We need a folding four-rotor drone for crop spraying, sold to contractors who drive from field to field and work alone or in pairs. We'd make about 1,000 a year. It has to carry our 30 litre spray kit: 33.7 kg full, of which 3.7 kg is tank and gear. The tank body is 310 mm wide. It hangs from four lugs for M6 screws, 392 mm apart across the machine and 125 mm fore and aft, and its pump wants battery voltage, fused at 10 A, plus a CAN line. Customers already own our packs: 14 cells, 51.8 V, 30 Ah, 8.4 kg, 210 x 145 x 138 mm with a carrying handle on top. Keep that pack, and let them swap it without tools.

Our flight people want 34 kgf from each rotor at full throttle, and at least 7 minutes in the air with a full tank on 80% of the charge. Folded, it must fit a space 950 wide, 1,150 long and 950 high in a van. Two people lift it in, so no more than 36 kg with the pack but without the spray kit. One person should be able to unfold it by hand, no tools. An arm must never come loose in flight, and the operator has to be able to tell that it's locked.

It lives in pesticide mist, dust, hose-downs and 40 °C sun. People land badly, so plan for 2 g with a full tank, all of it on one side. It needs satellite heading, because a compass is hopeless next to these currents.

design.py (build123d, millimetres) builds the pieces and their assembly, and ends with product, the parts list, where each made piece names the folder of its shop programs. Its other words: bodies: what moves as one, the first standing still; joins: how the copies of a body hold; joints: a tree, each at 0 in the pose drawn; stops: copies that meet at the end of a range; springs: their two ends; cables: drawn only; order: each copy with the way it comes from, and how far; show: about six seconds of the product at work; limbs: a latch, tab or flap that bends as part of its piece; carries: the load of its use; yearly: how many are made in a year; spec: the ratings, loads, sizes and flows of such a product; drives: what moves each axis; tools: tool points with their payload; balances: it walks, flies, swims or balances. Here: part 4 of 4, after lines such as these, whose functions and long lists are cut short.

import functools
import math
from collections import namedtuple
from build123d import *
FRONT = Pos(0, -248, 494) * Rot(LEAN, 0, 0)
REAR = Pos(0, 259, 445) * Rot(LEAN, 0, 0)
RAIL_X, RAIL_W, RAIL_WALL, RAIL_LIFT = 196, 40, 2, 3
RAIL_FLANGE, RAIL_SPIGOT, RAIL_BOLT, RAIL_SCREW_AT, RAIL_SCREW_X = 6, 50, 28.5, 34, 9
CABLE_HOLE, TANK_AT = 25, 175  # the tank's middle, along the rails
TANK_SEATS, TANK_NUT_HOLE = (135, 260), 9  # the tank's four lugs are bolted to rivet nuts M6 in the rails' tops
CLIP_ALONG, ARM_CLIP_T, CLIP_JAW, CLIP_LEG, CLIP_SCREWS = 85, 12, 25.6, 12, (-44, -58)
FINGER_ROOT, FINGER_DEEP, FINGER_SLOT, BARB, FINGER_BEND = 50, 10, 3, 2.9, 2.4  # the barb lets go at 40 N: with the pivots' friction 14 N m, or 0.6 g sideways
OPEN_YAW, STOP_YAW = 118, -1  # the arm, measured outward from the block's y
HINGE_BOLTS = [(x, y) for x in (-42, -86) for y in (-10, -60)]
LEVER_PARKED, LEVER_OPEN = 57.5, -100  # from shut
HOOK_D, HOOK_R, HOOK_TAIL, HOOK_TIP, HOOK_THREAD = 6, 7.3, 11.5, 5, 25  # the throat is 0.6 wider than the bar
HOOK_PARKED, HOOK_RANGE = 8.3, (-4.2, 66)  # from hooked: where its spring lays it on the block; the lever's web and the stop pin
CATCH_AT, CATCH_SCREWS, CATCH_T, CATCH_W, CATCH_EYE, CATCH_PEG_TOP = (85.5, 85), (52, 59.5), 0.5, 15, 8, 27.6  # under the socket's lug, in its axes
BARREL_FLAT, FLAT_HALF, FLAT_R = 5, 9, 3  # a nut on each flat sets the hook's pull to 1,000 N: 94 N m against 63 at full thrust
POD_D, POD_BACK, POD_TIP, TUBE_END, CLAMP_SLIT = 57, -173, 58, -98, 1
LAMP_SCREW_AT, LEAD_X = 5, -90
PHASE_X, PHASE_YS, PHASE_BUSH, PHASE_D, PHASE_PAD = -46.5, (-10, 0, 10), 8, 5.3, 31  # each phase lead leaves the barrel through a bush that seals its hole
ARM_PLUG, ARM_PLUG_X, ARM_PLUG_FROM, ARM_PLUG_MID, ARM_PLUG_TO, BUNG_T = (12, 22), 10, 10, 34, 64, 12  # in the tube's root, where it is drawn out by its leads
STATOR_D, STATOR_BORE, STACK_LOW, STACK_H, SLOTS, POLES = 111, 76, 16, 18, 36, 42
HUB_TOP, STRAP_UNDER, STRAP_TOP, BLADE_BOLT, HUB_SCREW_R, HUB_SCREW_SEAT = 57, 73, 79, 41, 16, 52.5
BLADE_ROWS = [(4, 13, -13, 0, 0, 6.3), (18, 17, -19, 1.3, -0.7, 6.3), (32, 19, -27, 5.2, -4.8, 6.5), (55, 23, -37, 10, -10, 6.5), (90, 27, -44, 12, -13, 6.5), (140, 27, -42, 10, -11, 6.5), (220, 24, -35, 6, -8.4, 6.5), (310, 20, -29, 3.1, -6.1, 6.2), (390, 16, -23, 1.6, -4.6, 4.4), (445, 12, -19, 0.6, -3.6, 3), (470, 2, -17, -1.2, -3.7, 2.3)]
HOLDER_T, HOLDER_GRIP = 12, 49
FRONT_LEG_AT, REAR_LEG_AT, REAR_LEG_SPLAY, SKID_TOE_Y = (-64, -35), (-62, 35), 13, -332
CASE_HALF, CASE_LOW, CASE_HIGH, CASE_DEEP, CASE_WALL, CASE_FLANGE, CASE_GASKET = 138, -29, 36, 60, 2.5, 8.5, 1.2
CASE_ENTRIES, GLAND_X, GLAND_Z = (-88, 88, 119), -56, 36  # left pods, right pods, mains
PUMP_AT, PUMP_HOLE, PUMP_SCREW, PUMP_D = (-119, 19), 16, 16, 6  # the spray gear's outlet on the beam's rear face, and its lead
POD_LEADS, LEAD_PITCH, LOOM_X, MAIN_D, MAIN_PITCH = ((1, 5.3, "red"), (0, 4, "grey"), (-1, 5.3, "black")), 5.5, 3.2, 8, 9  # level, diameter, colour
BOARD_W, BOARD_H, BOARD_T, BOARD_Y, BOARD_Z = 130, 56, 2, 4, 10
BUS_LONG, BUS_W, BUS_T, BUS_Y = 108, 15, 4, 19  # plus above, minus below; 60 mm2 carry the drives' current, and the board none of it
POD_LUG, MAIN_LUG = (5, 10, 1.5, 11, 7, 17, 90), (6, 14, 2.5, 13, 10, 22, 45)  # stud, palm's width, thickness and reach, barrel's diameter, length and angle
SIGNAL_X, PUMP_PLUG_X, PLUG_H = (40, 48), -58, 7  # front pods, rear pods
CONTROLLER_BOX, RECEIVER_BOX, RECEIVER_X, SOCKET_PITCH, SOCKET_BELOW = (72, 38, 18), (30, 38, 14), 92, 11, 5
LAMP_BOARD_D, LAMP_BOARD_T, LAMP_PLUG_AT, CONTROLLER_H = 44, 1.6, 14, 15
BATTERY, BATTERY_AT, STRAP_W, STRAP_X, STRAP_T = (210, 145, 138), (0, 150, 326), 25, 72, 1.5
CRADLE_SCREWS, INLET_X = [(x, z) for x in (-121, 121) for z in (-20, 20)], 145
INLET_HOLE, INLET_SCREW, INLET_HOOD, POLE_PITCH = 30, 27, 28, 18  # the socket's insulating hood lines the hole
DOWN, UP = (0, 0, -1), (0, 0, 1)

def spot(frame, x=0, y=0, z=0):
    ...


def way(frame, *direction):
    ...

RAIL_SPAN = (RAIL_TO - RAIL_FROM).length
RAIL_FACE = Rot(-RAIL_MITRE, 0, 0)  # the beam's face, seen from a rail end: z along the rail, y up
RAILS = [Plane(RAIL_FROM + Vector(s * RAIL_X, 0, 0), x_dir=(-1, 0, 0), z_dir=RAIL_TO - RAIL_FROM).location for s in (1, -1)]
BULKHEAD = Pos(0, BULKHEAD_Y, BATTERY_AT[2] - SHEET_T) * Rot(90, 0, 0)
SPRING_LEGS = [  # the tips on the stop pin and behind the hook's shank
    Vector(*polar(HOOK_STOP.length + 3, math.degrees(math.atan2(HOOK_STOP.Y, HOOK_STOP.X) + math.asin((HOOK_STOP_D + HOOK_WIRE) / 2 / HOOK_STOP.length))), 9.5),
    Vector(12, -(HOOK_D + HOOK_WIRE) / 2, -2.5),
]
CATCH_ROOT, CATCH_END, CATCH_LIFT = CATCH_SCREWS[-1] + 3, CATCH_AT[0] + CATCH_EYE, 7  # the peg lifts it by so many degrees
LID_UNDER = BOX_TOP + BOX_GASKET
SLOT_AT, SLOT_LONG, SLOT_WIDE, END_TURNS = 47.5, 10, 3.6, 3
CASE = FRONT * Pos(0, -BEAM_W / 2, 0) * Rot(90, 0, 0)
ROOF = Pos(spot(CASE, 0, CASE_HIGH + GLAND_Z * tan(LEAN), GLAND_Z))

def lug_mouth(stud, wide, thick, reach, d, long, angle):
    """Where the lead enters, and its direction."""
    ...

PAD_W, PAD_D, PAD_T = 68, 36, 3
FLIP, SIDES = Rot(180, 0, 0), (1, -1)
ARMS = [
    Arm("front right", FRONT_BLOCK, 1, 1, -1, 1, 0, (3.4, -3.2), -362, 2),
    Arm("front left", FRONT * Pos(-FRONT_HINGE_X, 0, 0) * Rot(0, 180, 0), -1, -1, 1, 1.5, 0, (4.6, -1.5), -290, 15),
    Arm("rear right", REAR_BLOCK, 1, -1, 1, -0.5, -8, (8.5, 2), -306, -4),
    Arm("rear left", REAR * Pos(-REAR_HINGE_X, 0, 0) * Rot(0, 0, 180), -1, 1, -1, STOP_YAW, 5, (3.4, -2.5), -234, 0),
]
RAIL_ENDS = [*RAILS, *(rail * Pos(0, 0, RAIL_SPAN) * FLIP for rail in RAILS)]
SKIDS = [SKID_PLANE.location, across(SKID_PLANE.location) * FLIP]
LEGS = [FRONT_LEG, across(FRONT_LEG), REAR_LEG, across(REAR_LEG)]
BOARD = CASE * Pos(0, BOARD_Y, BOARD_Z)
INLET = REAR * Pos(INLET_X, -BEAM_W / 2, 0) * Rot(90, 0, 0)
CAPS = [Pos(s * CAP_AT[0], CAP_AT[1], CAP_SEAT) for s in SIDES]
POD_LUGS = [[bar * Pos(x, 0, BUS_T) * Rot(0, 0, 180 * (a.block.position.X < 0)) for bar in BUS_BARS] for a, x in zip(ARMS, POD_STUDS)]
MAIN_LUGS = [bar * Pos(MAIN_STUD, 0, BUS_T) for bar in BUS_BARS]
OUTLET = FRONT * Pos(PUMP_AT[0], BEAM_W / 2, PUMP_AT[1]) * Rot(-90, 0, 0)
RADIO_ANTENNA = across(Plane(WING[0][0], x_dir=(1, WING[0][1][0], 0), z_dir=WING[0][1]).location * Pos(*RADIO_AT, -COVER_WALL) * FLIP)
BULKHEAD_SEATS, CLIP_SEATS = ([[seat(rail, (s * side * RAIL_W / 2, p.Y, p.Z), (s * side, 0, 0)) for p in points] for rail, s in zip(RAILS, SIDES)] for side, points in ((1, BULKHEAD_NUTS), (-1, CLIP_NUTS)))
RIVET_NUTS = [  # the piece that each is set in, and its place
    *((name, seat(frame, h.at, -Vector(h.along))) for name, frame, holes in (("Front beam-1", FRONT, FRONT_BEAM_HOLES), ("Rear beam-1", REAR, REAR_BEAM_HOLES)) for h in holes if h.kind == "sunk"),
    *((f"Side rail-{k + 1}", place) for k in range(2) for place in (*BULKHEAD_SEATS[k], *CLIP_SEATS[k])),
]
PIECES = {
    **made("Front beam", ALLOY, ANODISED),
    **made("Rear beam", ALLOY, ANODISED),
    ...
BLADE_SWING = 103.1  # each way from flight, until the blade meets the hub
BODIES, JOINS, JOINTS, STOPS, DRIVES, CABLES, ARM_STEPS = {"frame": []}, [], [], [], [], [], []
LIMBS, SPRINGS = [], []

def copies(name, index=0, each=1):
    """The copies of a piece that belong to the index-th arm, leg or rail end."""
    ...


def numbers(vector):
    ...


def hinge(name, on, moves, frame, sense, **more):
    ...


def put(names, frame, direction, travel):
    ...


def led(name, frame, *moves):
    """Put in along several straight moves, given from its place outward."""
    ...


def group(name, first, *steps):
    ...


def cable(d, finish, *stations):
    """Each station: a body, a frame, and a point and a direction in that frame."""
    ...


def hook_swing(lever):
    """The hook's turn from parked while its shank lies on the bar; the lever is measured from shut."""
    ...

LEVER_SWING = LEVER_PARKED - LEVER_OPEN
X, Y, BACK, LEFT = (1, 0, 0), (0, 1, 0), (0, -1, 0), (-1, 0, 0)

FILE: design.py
def describe_arm(i, a):
    """The bodies, joins, joints and steps of one arm."""
    global JOINS, JOINTS, STOPS, ARM_STEPS

    def one(name):
        return f"{name}-{i + 1}"

    def own(name, each):
        return copies(name, i, each)

    socket = f"Arm socket {'A' if a.hand > 0 else 'B'}-{i // 2 + 1}"
    handle = f"Latch lever {'A' if a.up > 0 else 'B'}-{i // 2 + 1}"
    tube = f"{'Arm tube' if a.hand > 0 else 'Left arm tube'}-{i // 2 + 1}"
    clip = f"{'Front' if a.front else 'Rear'} arm clip-{i % 2 + 1}"
    blades = copies("Blade CW" if a.spin < 0 else "Blade CCW", i // 2, 2)
    cheeks = [one("Hinge cheek A"), one("Hinge cheek B")]
    arm, rotor, lever, hook, holder, finger, catch = (f"{a.name} {part}" for part in ("arm", "rotor", "lever", "hook", "holder", "clip", "catch"))
    pivots = [f"{a.name} blade {k}" for k in (1, 2)]
    outer_rings, inner_rings, washers = own("Bearing outer ring", 2), own("Bearing inner ring", 2), own("Blade washer", 4)

    BODIES[arm] = [
        socket,
        tube,
        *map(one, ("Latch bar", "Safety catch", "Tube bolt", "Tube nut", "Arm plug", "Loom socket", "Tube bung", "Pod housing", "Pod pin", "Pod clamp", "Speed controller", "Controller gasket", "Controller lid", "Lamp dome", "Lamp seal", "Lamp board", "Stator carrier", "Stator stack", "Stator windings", "Bearing spacer", "Bearing cover")),
        *(copy for name, each in (("Pivot screw", 2), ("Catch screw", 2), ("Phase lead bush", 3), ("Clamp screw", 4), ("Lid screw", 4), ("Lamp screw", 2), ("Motor screw", 4), ("Bearing cover screw", 3)) for copy in own(name, each)),
        *outer_rings,
    ]
    BODIES[rotor] = [*map(one, ("Motor bell", "Magnet ring", "Motor shaft", "Inner spacer", "Shaft circlip", "Propeller hub", "Hub strap")), *inner_rings, *own("Hub screw", 4), *own("Blade sleeve", 2), *own("Blade bolt", 2), *own("Blade spring", 2), *washers]
    BODIES[lever] = [handle, one("Hook stop pin"), *own("Lever screw", 2), *own("Wave washer", 2)]
    BODIES[hook] = [one("Latch barrel"), one("Latch hook"), one("Hook nut"), one("Hook jam nut"), one("Hook spring"), *own("Barrel clip", 2)]
    BODIES[holder] = [one("Blade holder")]
    BODIES.update({pivot: [blade] for pivot, blade in zip(pivots, blades)})

    locked = [("Pivot screw", 2, socket), ("Catch screw", 2, socket), ("Lever screw", 2, handle), ("Clamp screw", 4, one("Pod housing")), ("Lid screw", 4, one("Pod housing")), ("Motor screw", 4, one("Stator carrier")), ("Bearing cover screw", 3, one("Stator carrier")), ("Hub screw", 4, one("Motor bell")), ("Blade bolt", 2, one("Propeller hub"))]
    JOINS += [
        *([bush, cheek, "press"] for bush, cheek in zip(own("Hinge bush", 2), cheeks)),
        *([screw_, into, "glue"] for name, each, into in locked for screw_ in own(name, each)),  # thread locker
        *([ring_, one("Latch barrel"), "snap"] for ring_ in own("Barrel clip", 2)),
        *([bush, one("Pod housing"), "press"] for bush in own("Phase lead bush", 3)),
        *([ring_, one("Motor shaft"), "press"] for ring_ in inner_rings),
        [one("Latch bar"), socket, "press"],
        [one("Hook stop pin"), handle, "press"],
        [tube, socket, "glue"],
        [one("Tube bung"), tube, "press"],
        [one("Arm plug"), one("Tube bung"), "press"],
        [one("Loom socket"), one("Arm plug"), "press"],  # plugged by hand and held by its sprung contacts
        [one("Pod pin"), one("Pod housing"), "press"],
        [one("Pod clamp"), tube, "clamp"],
        [one("Speed controller"), one("Controller lid"), "glue"],
        [one("Lamp board"), one("Lamp dome"), "glue"],
        [one("Stator stack"), one("Stator carrier"), "glue"],
        [one("Magnet ring"), one("Motor bell"), "glue"],
        [one("Motor shaft"), one("Motor bell"), "press"],
        [one("Shaft circlip"), one("Motor shaft"), "snap"],
    ]

    a.open, a.flight = OPEN_YAW - a.yaw, [90 + s * swing for s, swing in zip(SIDES, a.swings)]
    a.aside = a.holder_at + BLADE_BOLT + BLADE_ROWS[-1][0] + 2 * HOLDER_T  # the holder's slide to beyond the blades' circle
    unfolded, hook_ends = {lever: LEVER_SWING, arm: a.open}, [round(end - HOOK_PARKED, 1) for end in HOOK_RANGE]
    freed = {**unfolded, holder: a.aside}
    JOINTS += [
        hinge(arm, "frame", arm, a.block, -1, range=[STOP_YAW - a.yaw, a.open], after={lever: LEVER_SWING, finger: FINGER_BEND}, holds_by=[own("Disc spring", 2)[0], own("Pivot screw", 2)[0]]),
        hinge(lever, "frame", lever, a.lever, -1, range=[0, LEVER_SWING], holds_by=[own("Wave washer", 2)[0], cheeks[0]]),
        hinge(hook, lever, hook, a.hook, 1, range=hook_ends, after={lever: LEVER_SWING}),
        {"name": holder, "type": "slide", "on": arm, "moves": holder, "at": numbers(a.holder.position), "axis": numbers(way(a.pod, *LEFT)), "range": [0, a.aside], "after": unfolded, "loose": True},  # it is slid off the blades and then pulled off the tube
        hinge(rotor, arm, rotor, a.rotor, a.spin, after={**freed, **dict(zip(pivots, a.flight))}),
    ]
    STOPS += [
        *({"joint": arm, "at": at, "between": [socket, cheeks[0]]} for at in (STOP_YAW - a.yaw, a.open)),
        *({"joint": lever, "at": at, "between": [handle, cheeks[0]]} for at in (0, LEVER_SWING)),
        *({"joint": hook, "at": at, "between": pair} for at, pair in zip(hook_ends, ([one("Latch hook"), handle], [one("Hook nut"), one("Hook stop pin")]))),
    ]
    SPRINGS.append({"copy": one("Hook spring"), **{end: [body, numbers(spot(a.hook, *tip))] for end, body, tip in zip(("from", "to"), (lever, hook), SPRING_LEGS)}})
    LIMBS.append({"name": catch, "of": one("Safety catch"), "box": [[CATCH_ROOT, -CATCH_W, -1], [CATCH_END + 15, CATCH_W, 10]], "at": numbers(spot(a.catch, CATCH_ROOT, 0, CATCH_T / 2)), "axis": numbers(way(a.catch, *BACK)), "range": [0, CATCH_LIFT]})
    LIMBS.append({"name": finger, "of": clip, "box": [[-40, -CLIP_JAW - FINGER_DEEP - 1, -ARM_CLIP_T], [FINGER_ROOT, BARB - CLIP_JAW, ARM_CLIP_T]], "at": numbers(spot(a.clip, FINGER_ROOT, -CLIP_JAW - FINGER_DEEP / 2)), "axis": numbers(way(a.clip, *UP)), "range": [0, FINGER_BEND]})
    for k, s in enumerate(SIDES):
        ends = [a.flight[k] - BLADE_SWING, a.flight[k] + BLADE_SWING]
        JOINTS.append(hinge(pivots[k], rotor, pivots[k], a.blades[k], -s, range=ends, after={**freed, pivots[1 - k]: a.flight[1 - k]}, holds_by=[washers[2 * k + 1], blades[k]]))
        STOPS += [{"joint": pivots[k], "at": at, "between": [blades[k], one("Propeller hub")]} for at in ends]
    DRIVES.append({"joint": rotor, "by": [one("Stator stack"), one("Magnet ring")], "rated": 8, "peak": 14.6, "speed": 3700 * 6})  # 80 A at 0.10 N m/A; hovering asks 7.1 with the tank full and 3.5 with it empty

    top, bottom = (0, 0, a.up), (0, 0, -a.up)
    ARM_STEPS += [
        group(f"{a.name} bell", one("Motor bell"), put(one("Motor shaft"), a.rotor, UP, 60), put(one("Magnet ring"), a.rotor, DOWN, 30)),
        group(
            f"{a.name} motor", one("Stator carrier"),
            put([one("Stator stack"), one("Stator windings")], a.motor, UP, 30),
            put([outer_rings[1], inner_rings[1]], a.motor, DOWN, 40),
            put([one("Bearing spacer"), one("Inner spacer")], a.motor, DOWN, 30),
            put([outer_rings[0], inner_rings[0]], a.motor, DOWN, 20),
            put(f"@{a.name} bell", a.motor, UP, 50),
            put(one("Shaft circlip"), a.motor, DOWN, 10),
            put(one("Bearing cover"), a.motor, DOWN, 10),
            put(own("Bearing cover screw", 3), a.motor, DOWN, 10),
        ),
        group(f"{a.name} controller", one("Controller lid"), put(one("Speed controller"), a.pod, DOWN, 10)),
        group(f"{a.name} lamp", one("Lamp dome"), put(one("Lamp board"), a.lamp, DOWN, 15), put(one("Lamp seal"), a.lamp, DOWN, 15)),
        group(
            f"{a.name} pod", one("Pod housing"),
            put(one("Pod pin"), a.pod, DOWN, 40),
            put(own("Phase lead bush", 3), a.pod, UP, 25),
            put(f"@{a.name} motor", a.pod, UP, 20),
            put(own("Motor screw", 4), a.pod, DOWN, 80),
            put(one("Controller gasket"), a.pod, UP, 10),
            put(f"@{a.name} controller", a.pod, UP, 30),
            put(own("Lid screw", 4), a.pod, UP, 25),
            put(f"@{a.name} lamp", a.pod, X, 20),
            *(put(screw_, a.lamp, (0, s, 0), 15) for screw_, s in zip(own("Lamp screw", 2), SIDES)),
        ),
        group(f"{a.name} plug", one("Arm plug"), put(one("Tube bung"), a.tube, BACK, 30)),
        group(f"{a.name} tube", tube, put(f"@{a.name} plug", a.tube, BACK, 90)),
        group(
            arm, socket,
            put(one("Latch bar"), a.socket, UP, 60),
            put(one("Safety catch"), a.catch, UP, 10),
            put(own("Catch screw", 2), a.catch, UP, 15),
            put(f"@{a.name} tube", a.tube, Y, 100),
            put(one("Tube bolt"), a.tube, top, 80),
            put(one("Tube nut"), a.tube, bottom, 15),
            put(f"@{a.name} pod", a.pod, UP, 80),
            put(one("Pod clamp"), a.pod, DOWN, 40),
            put(own("Clamp screw", 4), a.pod, DOWN, 40),
        ),
        put(f"@{arm}", a.block, (1, 0.15, 0), 200),
        *(put(spring, a.block, (0, 0, s), 10) for spring, s in zip(own("Disc spring", 2), SIDES)),
        *(put(screw_, a.block, (0, 0, s), 35) for screw_, s in zip(own("Pivot screw", 2), SIDES)),
        led(one("Loom socket"), a.tube, (0, -32, 0), (0, 0, 2.5 * a.hand), (0, -30, 0), (80, 0, 0)),
        group(hook, one("Latch hook"), put(one("Hook jam nut"), a.hook, LEFT, 25)),
        group(
            f"{a.name} latch", handle,
            put(one("Hook spring"), a.hook, LEFT, 40),
            put(one("Latch barrel"), a.hook, UP, 40),
            put(own("Barrel clip", 2), a.hook, Y, 25),
            led(f"@{hook}", a.hook, (HOOK_TAIL + BARREL_FLAT + 0.5, 0, 0), (0, 40, 0)),
            put(one("Hook nut"), a.hook, LEFT, 12),
            put(one("Hook stop pin"), a.lever, UP, 40),
        ),
        put(f"@{a.name} latch", a.lever, BACK, 60),
        *(put(washer, a.lever, (0, 0, s), 10) for washer, s in zip(own("Wave washer", 2), SIDES)),
        *(put(screw_, a.lever, (0, 0, s), 25) for screw_, s in zip(own("Lever screw", 2), SIDES)),
        put(one("Propeller hub"), a.rotor, UP, 10),
        put(own("Hub screw", 4), a.rotor, UP, 30),
        put(own("Blade sleeve", 2), a.rotor, UP, 10),
        put(washers[::2], a.rotor, UP, 20),
        *(put(blade, a.rotor, UP, 20) for blade in blades[:: -a.spin]),
        put(washers[1::2], a.rotor, UP, 10),
        put(own("Blade spring", 2), a.rotor, UP, 10),
        put(one("Hub strap"), a.rotor, UP, 10),
        put(own("Blade bolt", 2), a.rotor, UP, 35),
    ]


for number, each_arm in enumerate(ARMS):
    describe_arm(number, each_arm)


def set_nuts(name):
    return [put(f"Rivet nut-{n + 1}", place, UP, 12) for n, (into, place) in enumerate(RIVET_NUTS) if into == name]


FRAME_STEPS = [group(f"rail end {k + 1}", f"Rail end-{k + 1}", put(copies("Rail pin", k, 2), end * RAIL_FACE, DOWN, 15)) for k, end in enumerate(RAIL_ENDS)]
for k, (name, frame, inward) in enumerate((("Front beam-1", FRONT, Y), ("Rear beam-1", REAR, BACK))):
    FRAME_STEPS.append(group(
        f"cross member {k + 1}", name,
        *set_nuts(name),
        *(put(copies("Rail sleeve", 2 * k + j, 2), frame, (s, 0, 0), 60) for j, s in enumerate(SIDES)),
        put(copies("Hinge sleeve", k, 4), frame, UP, 80),
        put([f"@rail end {2 * k + j}" for j in (1, 2)], frame, inward, 20),
        put(copies("Rail nut", k, 4), frame, X, 40),
        put(copies("Rail bolt", k, 4), frame, (0, -inward[1], 0), 60),
    ))
FRAME_STEPS += [
    *(group(f"rail {k + 1}", name, *set_nuts(name), put(copies("Tank nut", k, 2), RAILS[k], Y, 15)) for k, name in enumerate(copies("Side rail", 0, 2))),
    {"put": ["@cross member 1"]},
    *(put(f"@rail {k + 1}", rail, UP, 60) for k, rail in enumerate(RAILS)),
    put("@cross member 2", RAILS[0], UP, 60),
    *(put(copies("Rail screw", 2 * k + j, 2), end, (0, s, 0), 12) for k, end in enumerate(RAIL_ENDS) for j, s in enumerate(SIDES)),
]
for i, a in enumerate(ARMS):
    bushes = copies("Hinge bush", i, 2)
    FRAME_STEPS += [
        group(f"{a.name} cheek A", f"Hinge cheek A-{i + 1}", put(bushes[0], a.block, DOWN, 45), put(copies("Hinge dowel", i, 2), a.block, DOWN, 15)),
        group(f"{a.name} cheek B", f"Hinge cheek B-{i + 1}", put(bushes[1], a.block, UP, 45)),
        *(put(f"@{a.name} cheek {letter}", a.block, (0, 0, s), 40) for letter, s in list(zip("AB", SIDES))[:: a.up]),
        put(copies("Hinge bolt", i, 4), a.block, (0, 0, a.up), 105),
        put(f"{'Front' if a.front else 'Rear'} arm clip-{i % 2 + 1}", a.clip, LEFT, 60),
        put(copies("Clip screw", i, 2), a.clip, LEFT, 25),
    ]
LEG_SOCKETS = ["Front leg socket right-1", "Front leg socket left-1", "Rear leg socket-1", "Rear leg socket-2"]
for k in range(len(SKIDS)):
    FRAME_STEPS += [
        group(
            f"skid {k + 1}", f"Skid-{k + 1}",
            *({"put": [name], "along": f"Skid-{k + 1}"} for name in copies("Skid sleeve", k, 2)),
            *(step for j in (k, k + 2) for step in (put(LEG_SOCKETS[j], LEGS[j], DOWN, 40), put(f"Leg bolt-{j + 1}", LEGS[j], X, 50), put(f"Leg nut-{j + 1}", LEGS[j], LEFT, 12))),
        ),
        put(f"@skid {k + 1}", FRONT, DOWN, 30),
        *(
            led(name, ARMS[j].block, (0, 0, -9.5 * ARMS[j].up), (x - FRONT_LEG_AT[0], y - FRONT_LEG_AT[1], 0))
            for j in (k, k + 2)
            for name, (x, y) in zip(copies("Hinge nut", j, 4), HINGE_BOLTS)
        ),
    ]

ENTRY_GROMMETS = [*copies("Entry grommet", 0, 2), "Main lead grommet-1", "Pump lead grommet-1"]
BUS_STUDS = [[*copies("Pod stud", k, 4), f"Main stud-{k + 1}"] for k in range(2)]
BODY_STEPS = [
    put("Electronics case-1", CASE, UP, 40),
    put(copies("Case screw", 0, 4), CASE, UP, 70),
    put(ENTRY_GROMMETS, CASE, UP, 70),
    put("Roof grommet-1", ROOF, UP, 10),
    put("Pump outlet-1", OUTLET, UP, 15),
    put(copies("Outlet screw", 0, 2), OUTLET, UP, 15),
    *(group(f"bus bar {k + 1}", f"Bus bar-{k + 1}", put(studs, BOARD, DOWN, 20)) for k, studs in enumerate(BUS_STUDS)),
    group("power board", "Power board-1", *(put(f"@bus bar {k}", BOARD, UP, 10) for k in (1, 2))),
    put("@power board", CASE, UP, 60),
    put(copies("Board screw", 0, 4), CASE, UP, 60),
    put([*copies("Pod lug", 0, 8), *copies("Main lug", 0, 2)], CASE, UP, 50),
    put([*copies("Pod lug nut", 0, 8), *copies("Main lug nut", 0, 2)], CASE, UP, 50),
    put("Case gasket-1", CASE, UP, 10),
    group("case lid", "Case lid-1", put(copies("Clinch nut", 0, 2), ROOF, DOWN, 5)),
    put("@case lid", CASE, UP, 20),
    put(copies("Case lid screw", 0, 8), CASE, UP, 15),
    put(["Damping pad-1", "Satellite receiver-1", "Radio receiver-1"], ROOF, UP, 20),
    put("Flight controller-1", ROOF, UP, 20),
    put(copies("Standoff", 0, 2), FRONT, UP, 15),
    group("front cover", "Front cover-1", put("Radio antenna-1", RADIO_ANTENNA, UP, 10), put(copies("Satellite antenna", 0, 2), ROOF, UP, 15), put(copies("Antenna cap", 0, 2), ROOF, UP, 25), put(copies("Cap screw", 0, 4), ROOF, DOWN, 40)),
    put("@front cover", ROOF, UP, 150),
    put(copies("Cover front screw", 0, 2), ROOF, UP, 30),
    put(copies("Cover rear screw", 0, 2), FRONT, UP, 20),
    put("Rear shell-1", REAR, Y, 80),
    put(copies("Shell screw", 0, 4), REAR, Y, 35),
    put(["Battery cradle-1", "Battery inlet-1"], REAR, BACK, 30),
    put([*copies("Cradle screw", 0, 4), *copies("Inlet screw", 0, 2)], REAR, BACK, 200),
    put("Bulkhead-1", BULKHEAD, Y, 160),
    put(copies("Cradle bolt", 0, 4), BULKHEAD, UP, 15),
    put(copies("Cradle nut", 0, 4), BULKHEAD, DOWN, 12),
    *(put(copies("Bulkhead screw", k, 2), pair[0], UP, 15) for k, pair in enumerate(BULKHEAD_SEATS)),
]
LAST_STEPS = [
    put("Battery-1", ROOF, UP, 200),
    {"put": copies("Battery strap", 0, 2), "in_place": "wound"},
    put("Battery plug-1", INLET, UP, 20),
    *(put(f"Blade holder-{i + 1}", a.pod, LEFT, BLADE_ROWS[-1][0] + a.holder_at + HOLDER_T) for i, a in enumerate(ARMS)),
]

JOINS += [
    *([f"Rivet nut-{n + 1}", into, "crimp"] for n, (into, _) in enumerate(RIVET_NUTS)),  # setting folds a collar behind the wall
    *([name, f"Side rail-{k + 1}", "crimp"] for k in range(2) for name in copies("Tank nut", k, 2)),
    *([name, beam_name, "press"] for k, beam_name in enumerate(("Front beam-1", "Rear beam-1")) for name in copies("Hinge sleeve", k, 4)),
    *([name, f"Rail end-{k + 1}", "press"] for k in range(4) for name in copies("Rail pin", k, 2)),
    *([name, f"Bus bar-{k + 1}", "press"] for k, studs in enumerate(BUS_STUDS) for name in studs),
    *([name, "Power board-1", "solder"] for name in copies("Bus bar", 0, 2)),
    *([f"Rail screw-{k + 1}", f"Rail end-{k // 4 + 1}", "glue"] for k in range(16)),  # thread locker
    *([f"Rail end-{k + 1}", f"Side rail-{k % 2 + 1}", "glue"] for k in range(4)),  # epoxy fills the gap that the spigot's draft leaves
    *([name, f"Skid-{k + 1}", "press"] for k in range(2) for name in copies("Skid sleeve", k, 2)),  # foam, stretched on
    *([name, "Front beam-1", "snap"] for name in ENTRY_GROMMETS),
    ["Roof grommet-1", "Electronics case-1", "snap"],
    *([name, "Case lid-1", "press"] for name in copies("Clinch nut", 0, 2)),
    *([name, "Electronics case-1", "glue"] for name in ("Damping pad-1", "Satellite receiver-1", "Radio receiver-1")),
    *([name, "Front cover-1", "glue"] for name in (*copies("Satellite antenna", 0, 2), "Radio antenna-1")),
    ["Flight controller-1", "Damping pad-1", "glue"],
    ["Battery-1", "Battery cradle-1", "rests"],
    *([name, "Battery-1", "tie"] for name in copies("Battery strap", 0, 2)),  # round battery and cradle, drawn tight through the buckle
    ["Battery plug-1", "Battery inlet-1", "snap"],
]


def pod_cables(a, lugs):
    """Plus, CAN and minus from the power board to the arm's connector and on to the controller; from there the three phases and the lamp's two leads."""
    s, arm, far = math.copysign(1, a.block.position.X), f"{a.name} arm", not a.front
    entry, lane, floor = s * (CASE_ENTRIES[1] + (-LOOM_X if far else LOOM_X)), 3 if far else -2, LID_UNDER - CONTROLLER_H
    for level, d, finish in POD_LEADS:
        z, pin = LEAD_PITCH * level, (ARM_PLUG_X, 7 * level * a.up)
        start = (lugs[level < 0], *lug_mouth(*POD_LUG)) if level else (BOARD, (s * SIGNAL_X[far], 0, BOARD_T + PLUG_H), UP)
        top = ((spot(CASE.inverse() * start[0], *start[1]).X + entry) / 2, level * (11 + 3 * far), (56 - 8 * far) if level else (44 - 7 * far))
        stations = [
            ("frame", *start),
            ("frame", CASE, top, (s, -0.3 * level, 0)),
            ("frame", CASE, (entry, z, 26), DOWN),
            ("frame", CASE, (entry, z, CASE_WALL + 1.5), DOWN),
            ("frame", FRONT, (entry + s * (20 + lane), lane, z), (s, 0, 0)),
        ]
        if far:
            stations += [("frame", FRONT, (s * (RAIL_X - 25), lane, z), (s, 0, 0)), *along_rail(RAILS[s < 0], -s * 4, z, 1)]
        else:
            stations.append(("frame", FRONT, (s * RAIL_X, lane, z), (s, 0, 0)))
        cable(d, finish, *stations, ("frame", a.block, (-34, 2, a.up * z), X), (arm, a.tube, (4, -14, a.up * z), (0.3, 1, 0)), (arm, a.tube, (pin[0], ARM_PLUG_FROM, pin[1]), Y))
        across_pod = math.copysign(8, way(a.pod, *Y).dot(way(a.tube, *X))) * level
        cable(d, finish, (arm, a.tube, (pin[0], ARM_PLUG_TO, pin[1]), Y), (arm, a.pod, (LEAD_X - 22, across_pod, 4), X), (arm, a.pod, (LEAD_X, across_pod, 26), UP), (arm, a.pod, (LEAD_X, across_pod, floor), UP))
    out = LEAD_X + 8
    for y in PHASE_YS:
        cable(PHASE_D, "black", (arm, a.pod, (out, y, floor), DOWN), (arm, a.pod, (out, y, 21), DOWN), (arm, a.pod, ((out + PHASE_X) / 2, y, 3), X), (arm, a.pod, (PHASE_X, y, 21), UP), (arm, a.motor, (PHASE_X, y, STACK_LOW - END_TURNS), UP))
    for s, finish in zip(SIDES, ("black", "red")):
        cable(1.6, finish, (arm, a.pod, (out, s * 5, floor), DOWN), (arm, a.pod, (out + 24, s * 5, -4), X), (arm, a.pod, (POD_TIP - LAMP_BOARD_T, s * 2, -LAMP_PLUG_AT), X))


def along_rail(rail, x, y, sense):
    """Through both rail ends, and low between them, under the tank's nuts."""
    return [("frame", rail, (x, y - drop, z), (0, 0, sense)) for z, drop in ((12, 0), (RAIL_SPIGOT, 0), (TANK_SEATS[0] - 15, 6), (TANK_SEATS[1] + 15, 6), (RAIL_SPAN - RAIL_SPIGOT, 0), (RAIL_SPAN - 12, 0))[::sense]]


def frame_cables():
    """The mains from the battery to the power board, the spray gear's lead, and the leads of the units on the case's roof."""
    for level, finish, main_lug in zip(SIDES, ("red", "black"), MAIN_LUGS):
        z, pole = MAIN_PITCH / 2 * level, POLE_PITCH / 2 * level
        cable(MAIN_D, finish, ("frame", Pos(*BATTERY_AT), (BATTERY[0] / 2, -38 - pole, BATTERY[2] - 6), X), ("frame", Pos(*BATTERY_AT), (INLET_X + level * 4, 4 - pole, 116 + pole / 2), (0.1, 1, -0.5)), ("frame", INLET, (0, pole, 48), DOWN))
        cable(
            MAIN_D, finish,
            ("frame", INLET, (INLET_HOLE / 2 - 1, z, 6 - INLET_HOOD), X),
            *along_rail(RAILS[0], 4, z, -1),
            ("frame", FRONT, (RAIL_X - 30, 0, 3.4 * z), (-1, -0.3, 0)),
            ("frame", FRONT, (CASE_ENTRIES[2] + 22, -4, 3 * z), (-1, -0.3, -0.2 * level)),
            ("frame", CASE, (CASE_ENTRIES[2], z, CASE_WALL + 1.5), UP),
            ("frame", CASE, (CASE_ENTRIES[2] - 26, BOARD_Y + level * BUS_Y, 40), LEFT),
            ("frame", main_lug, lug_mouth(*MAIN_LUG)[0], -Vector(lug_mouth(*MAIN_LUG)[1])),
        )
    cable(PUMP_D, "black", ("frame", BOARD, (PUMP_PLUG_X, 0, BOARD_T + PLUG_H), UP), ("frame", CASE, (PUMP_AT[0] + 28, PUMP_AT[1], 40), (-1, 0.2, 0)), ("frame", CASE, (*PUMP_AT, CASE_WALL + 1.5), DOWN), ("frame", OUTLET, (0, 0, -10), UP))
    socket_z, receiver_z, half = PAD_T + CONTROLLER_BOX[2] - SOCKET_BELOW, RECEIVER_BOX[2] - SOCKET_BELOW, CONTROLLER_BOX[0] / 2 - 3
    inner, outer = (RECEIVER_X + s * (RECEIVER_BOX[0] / 2 - 3) for s in (-1, 1))
    cable(4, "grey", ("frame", BOARD, (0, 0, BOARD_T + PLUG_H), UP), ("frame", CASE, (GLAND_X / 2, 8, 40), LEFT), ("frame", ROOF, (GLAND_X, 0, 1.5), UP), ("frame", ROOF, (-half, 0, socket_z), X))
    to_left_cap = [("frame", ROOF, (inner, SOCKET_PITCH, receiver_z), LEFT), *(("frame", ROOF, (x, 23, receiver_z), LEFT) for x in (half + 18, -outer - 10))]
    for s, start in zip(SIDES, ([("frame", ROOF, (outer, 0, receiver_z), X)], to_left_cap)):
        cable(3, "black", ("frame", ROOF, (s * half, -SOCKET_PITCH, socket_z), (s, 0, 0)), ("frame", ROOF, (s * inner, -SOCKET_PITCH, receiver_z), (s, 0, 0)))
        cable(2, "black", *start, ("frame", CAPS[s < 0], (-s * 14, -8, -24), (s, 0.5, 0.2)), ("frame", CAPS[s < 0], (0, 0, -8), UP))
    cable(2, "black", ("frame", ROOF, (-outer, 0, receiver_z), LEFT), ("frame", ROOF, (-CASE_HALF - 20, -22, receiver_z), (-0.5, -1, 0)), ("frame", RADIO_ANTENNA, (0, 26, 2.5), (0, -1, -0.4)))


for each_arm, its_lugs in zip(ARMS, POD_LUGS):
    pod_cables(each_arm, its_lugs)
frame_cables()


def every(part, value):
    return {f"{a.name} {part}": value(a) if callable(value) else value for a in ARMS}


SHOW = [
    {"move": {**every("lever", LEVER_SWING), **every("clip", FINGER_BEND)}, "seconds": 0.5},
    *({"move": {f"{a.name} arm": a.open for a in ARMS if a.front == front}, "seconds": 1.1} for front in (True, False)),
    *({"move": {**every("lever", LEVER_PARKED - angle), **every("hook", round(hook_swing(angle), 2)), **every("catch", CATCH_LIFT * (angle > -60))}, "seconds": 0.15} for angle in (LEVER_OPEN, -70, -40, -20, 0)),
    {"move": every("catch", 0), "seconds": 0.1},
    {"move": {**every("holder", lambda a: a.aside), **every("clip", 0)}, "seconds": 0.5},
    {"move": {**every("blade 1", lambda a: a.flight[0]), **every("blade 2", lambda a: a.flight[1])}, "seconds": 0.8},
    {"light": True, "seconds": 0.2},
    {"move": every("rotor", 1440), "seconds": 2, "steady": True},
]

product = {
    "name": "Folding four-rotor spraying drone",
    "yearly": 1000,
    "pieces": PIECES,
    "bodies": BODIES,
    "joins": JOINS,
    "joints": JOINTS,
    "stops": STOPS,
    "limbs": LIMBS,
    "springs": SPRINGS,
    "drives": DRIVES,
    "tools": [{"on": "Side rail-1", "at": numbers(spot(RAILS[0], RAIL_X, 0, TANK_AT)), "payload_kg": 33.7}],  # 30 litres, tank and spray gear: bolted to the four tank nuts and plugged into the pump outlet; they are not drawn
    "carries": [{"on": ["Side rail-1", "Side rail-2"], "newtons": 330}],
    "balances": True,  # it flies
    # 51.8 V, 180 A in hover with the tank full, 310 A in a climb, 520 A for seconds: from the battery (310 A, 600 A for 10 s) through its latching anti-spark plug (300 A, 600 A), the only isolator,
    # by two thin-walled 25 mm2 leads to lugs on the power board's two copper bus bars of 60 mm2.
    # Each motor: its pod's speed controller (80 A, 150 A peak) by three 8 mm2 phases; the controller hangs on the bus bars by two thin-walled 8 mm2 leads and on the board by a CAN lead, all through the arm's connector.
    # Main, pod and CAN leads are insulated with FEP for 200 C: they lie together in the shut rails.
    # 51.8 V, 5 A, fused at 10 A, and CAN: from the power board to the pump outlet, for the pump, valves and flow meter.
    # 12 V, 1 A: from the power board's converter to the flight controller, in one lead with CAN and the pack's voltage signal.
    # 5 V, 0.4 A: from the flight controller to the satellite and radio receivers, with a coaxial lead to each antenna. The two satellite antennas, 364 apart, give the heading.
    # 12 V, 0.1 A: from each speed controller to its lamp board. There are no brakes, encoders or stop button: the radio disarms the controllers.
    # The controllers' leads are potted in; the phases are soldered to the windings and sleeved. The looms run in braided sleeving through beams, rails and hinges
    "cables": CABLES,
    "order": [*FRAME_STEPS, *ARM_STEPS, *BODY_STEPS, *LAST_STEPS],
    "show": SHOW,
    "spec": {
        "grams": 28700,  # an estimate: airframe, pods and battery, without tank and liquid
        "volts": 51.8,
        "loads": [{"on": "Propeller hub-1", "newtons": 334, "way": numbers(way(ARMS[0].rotor, *UP)), "at": numbers(spot(ARMS[0].rotor, 0, 0, HUB_TOP))}],  # full thrust, the same on each arm
    },
}
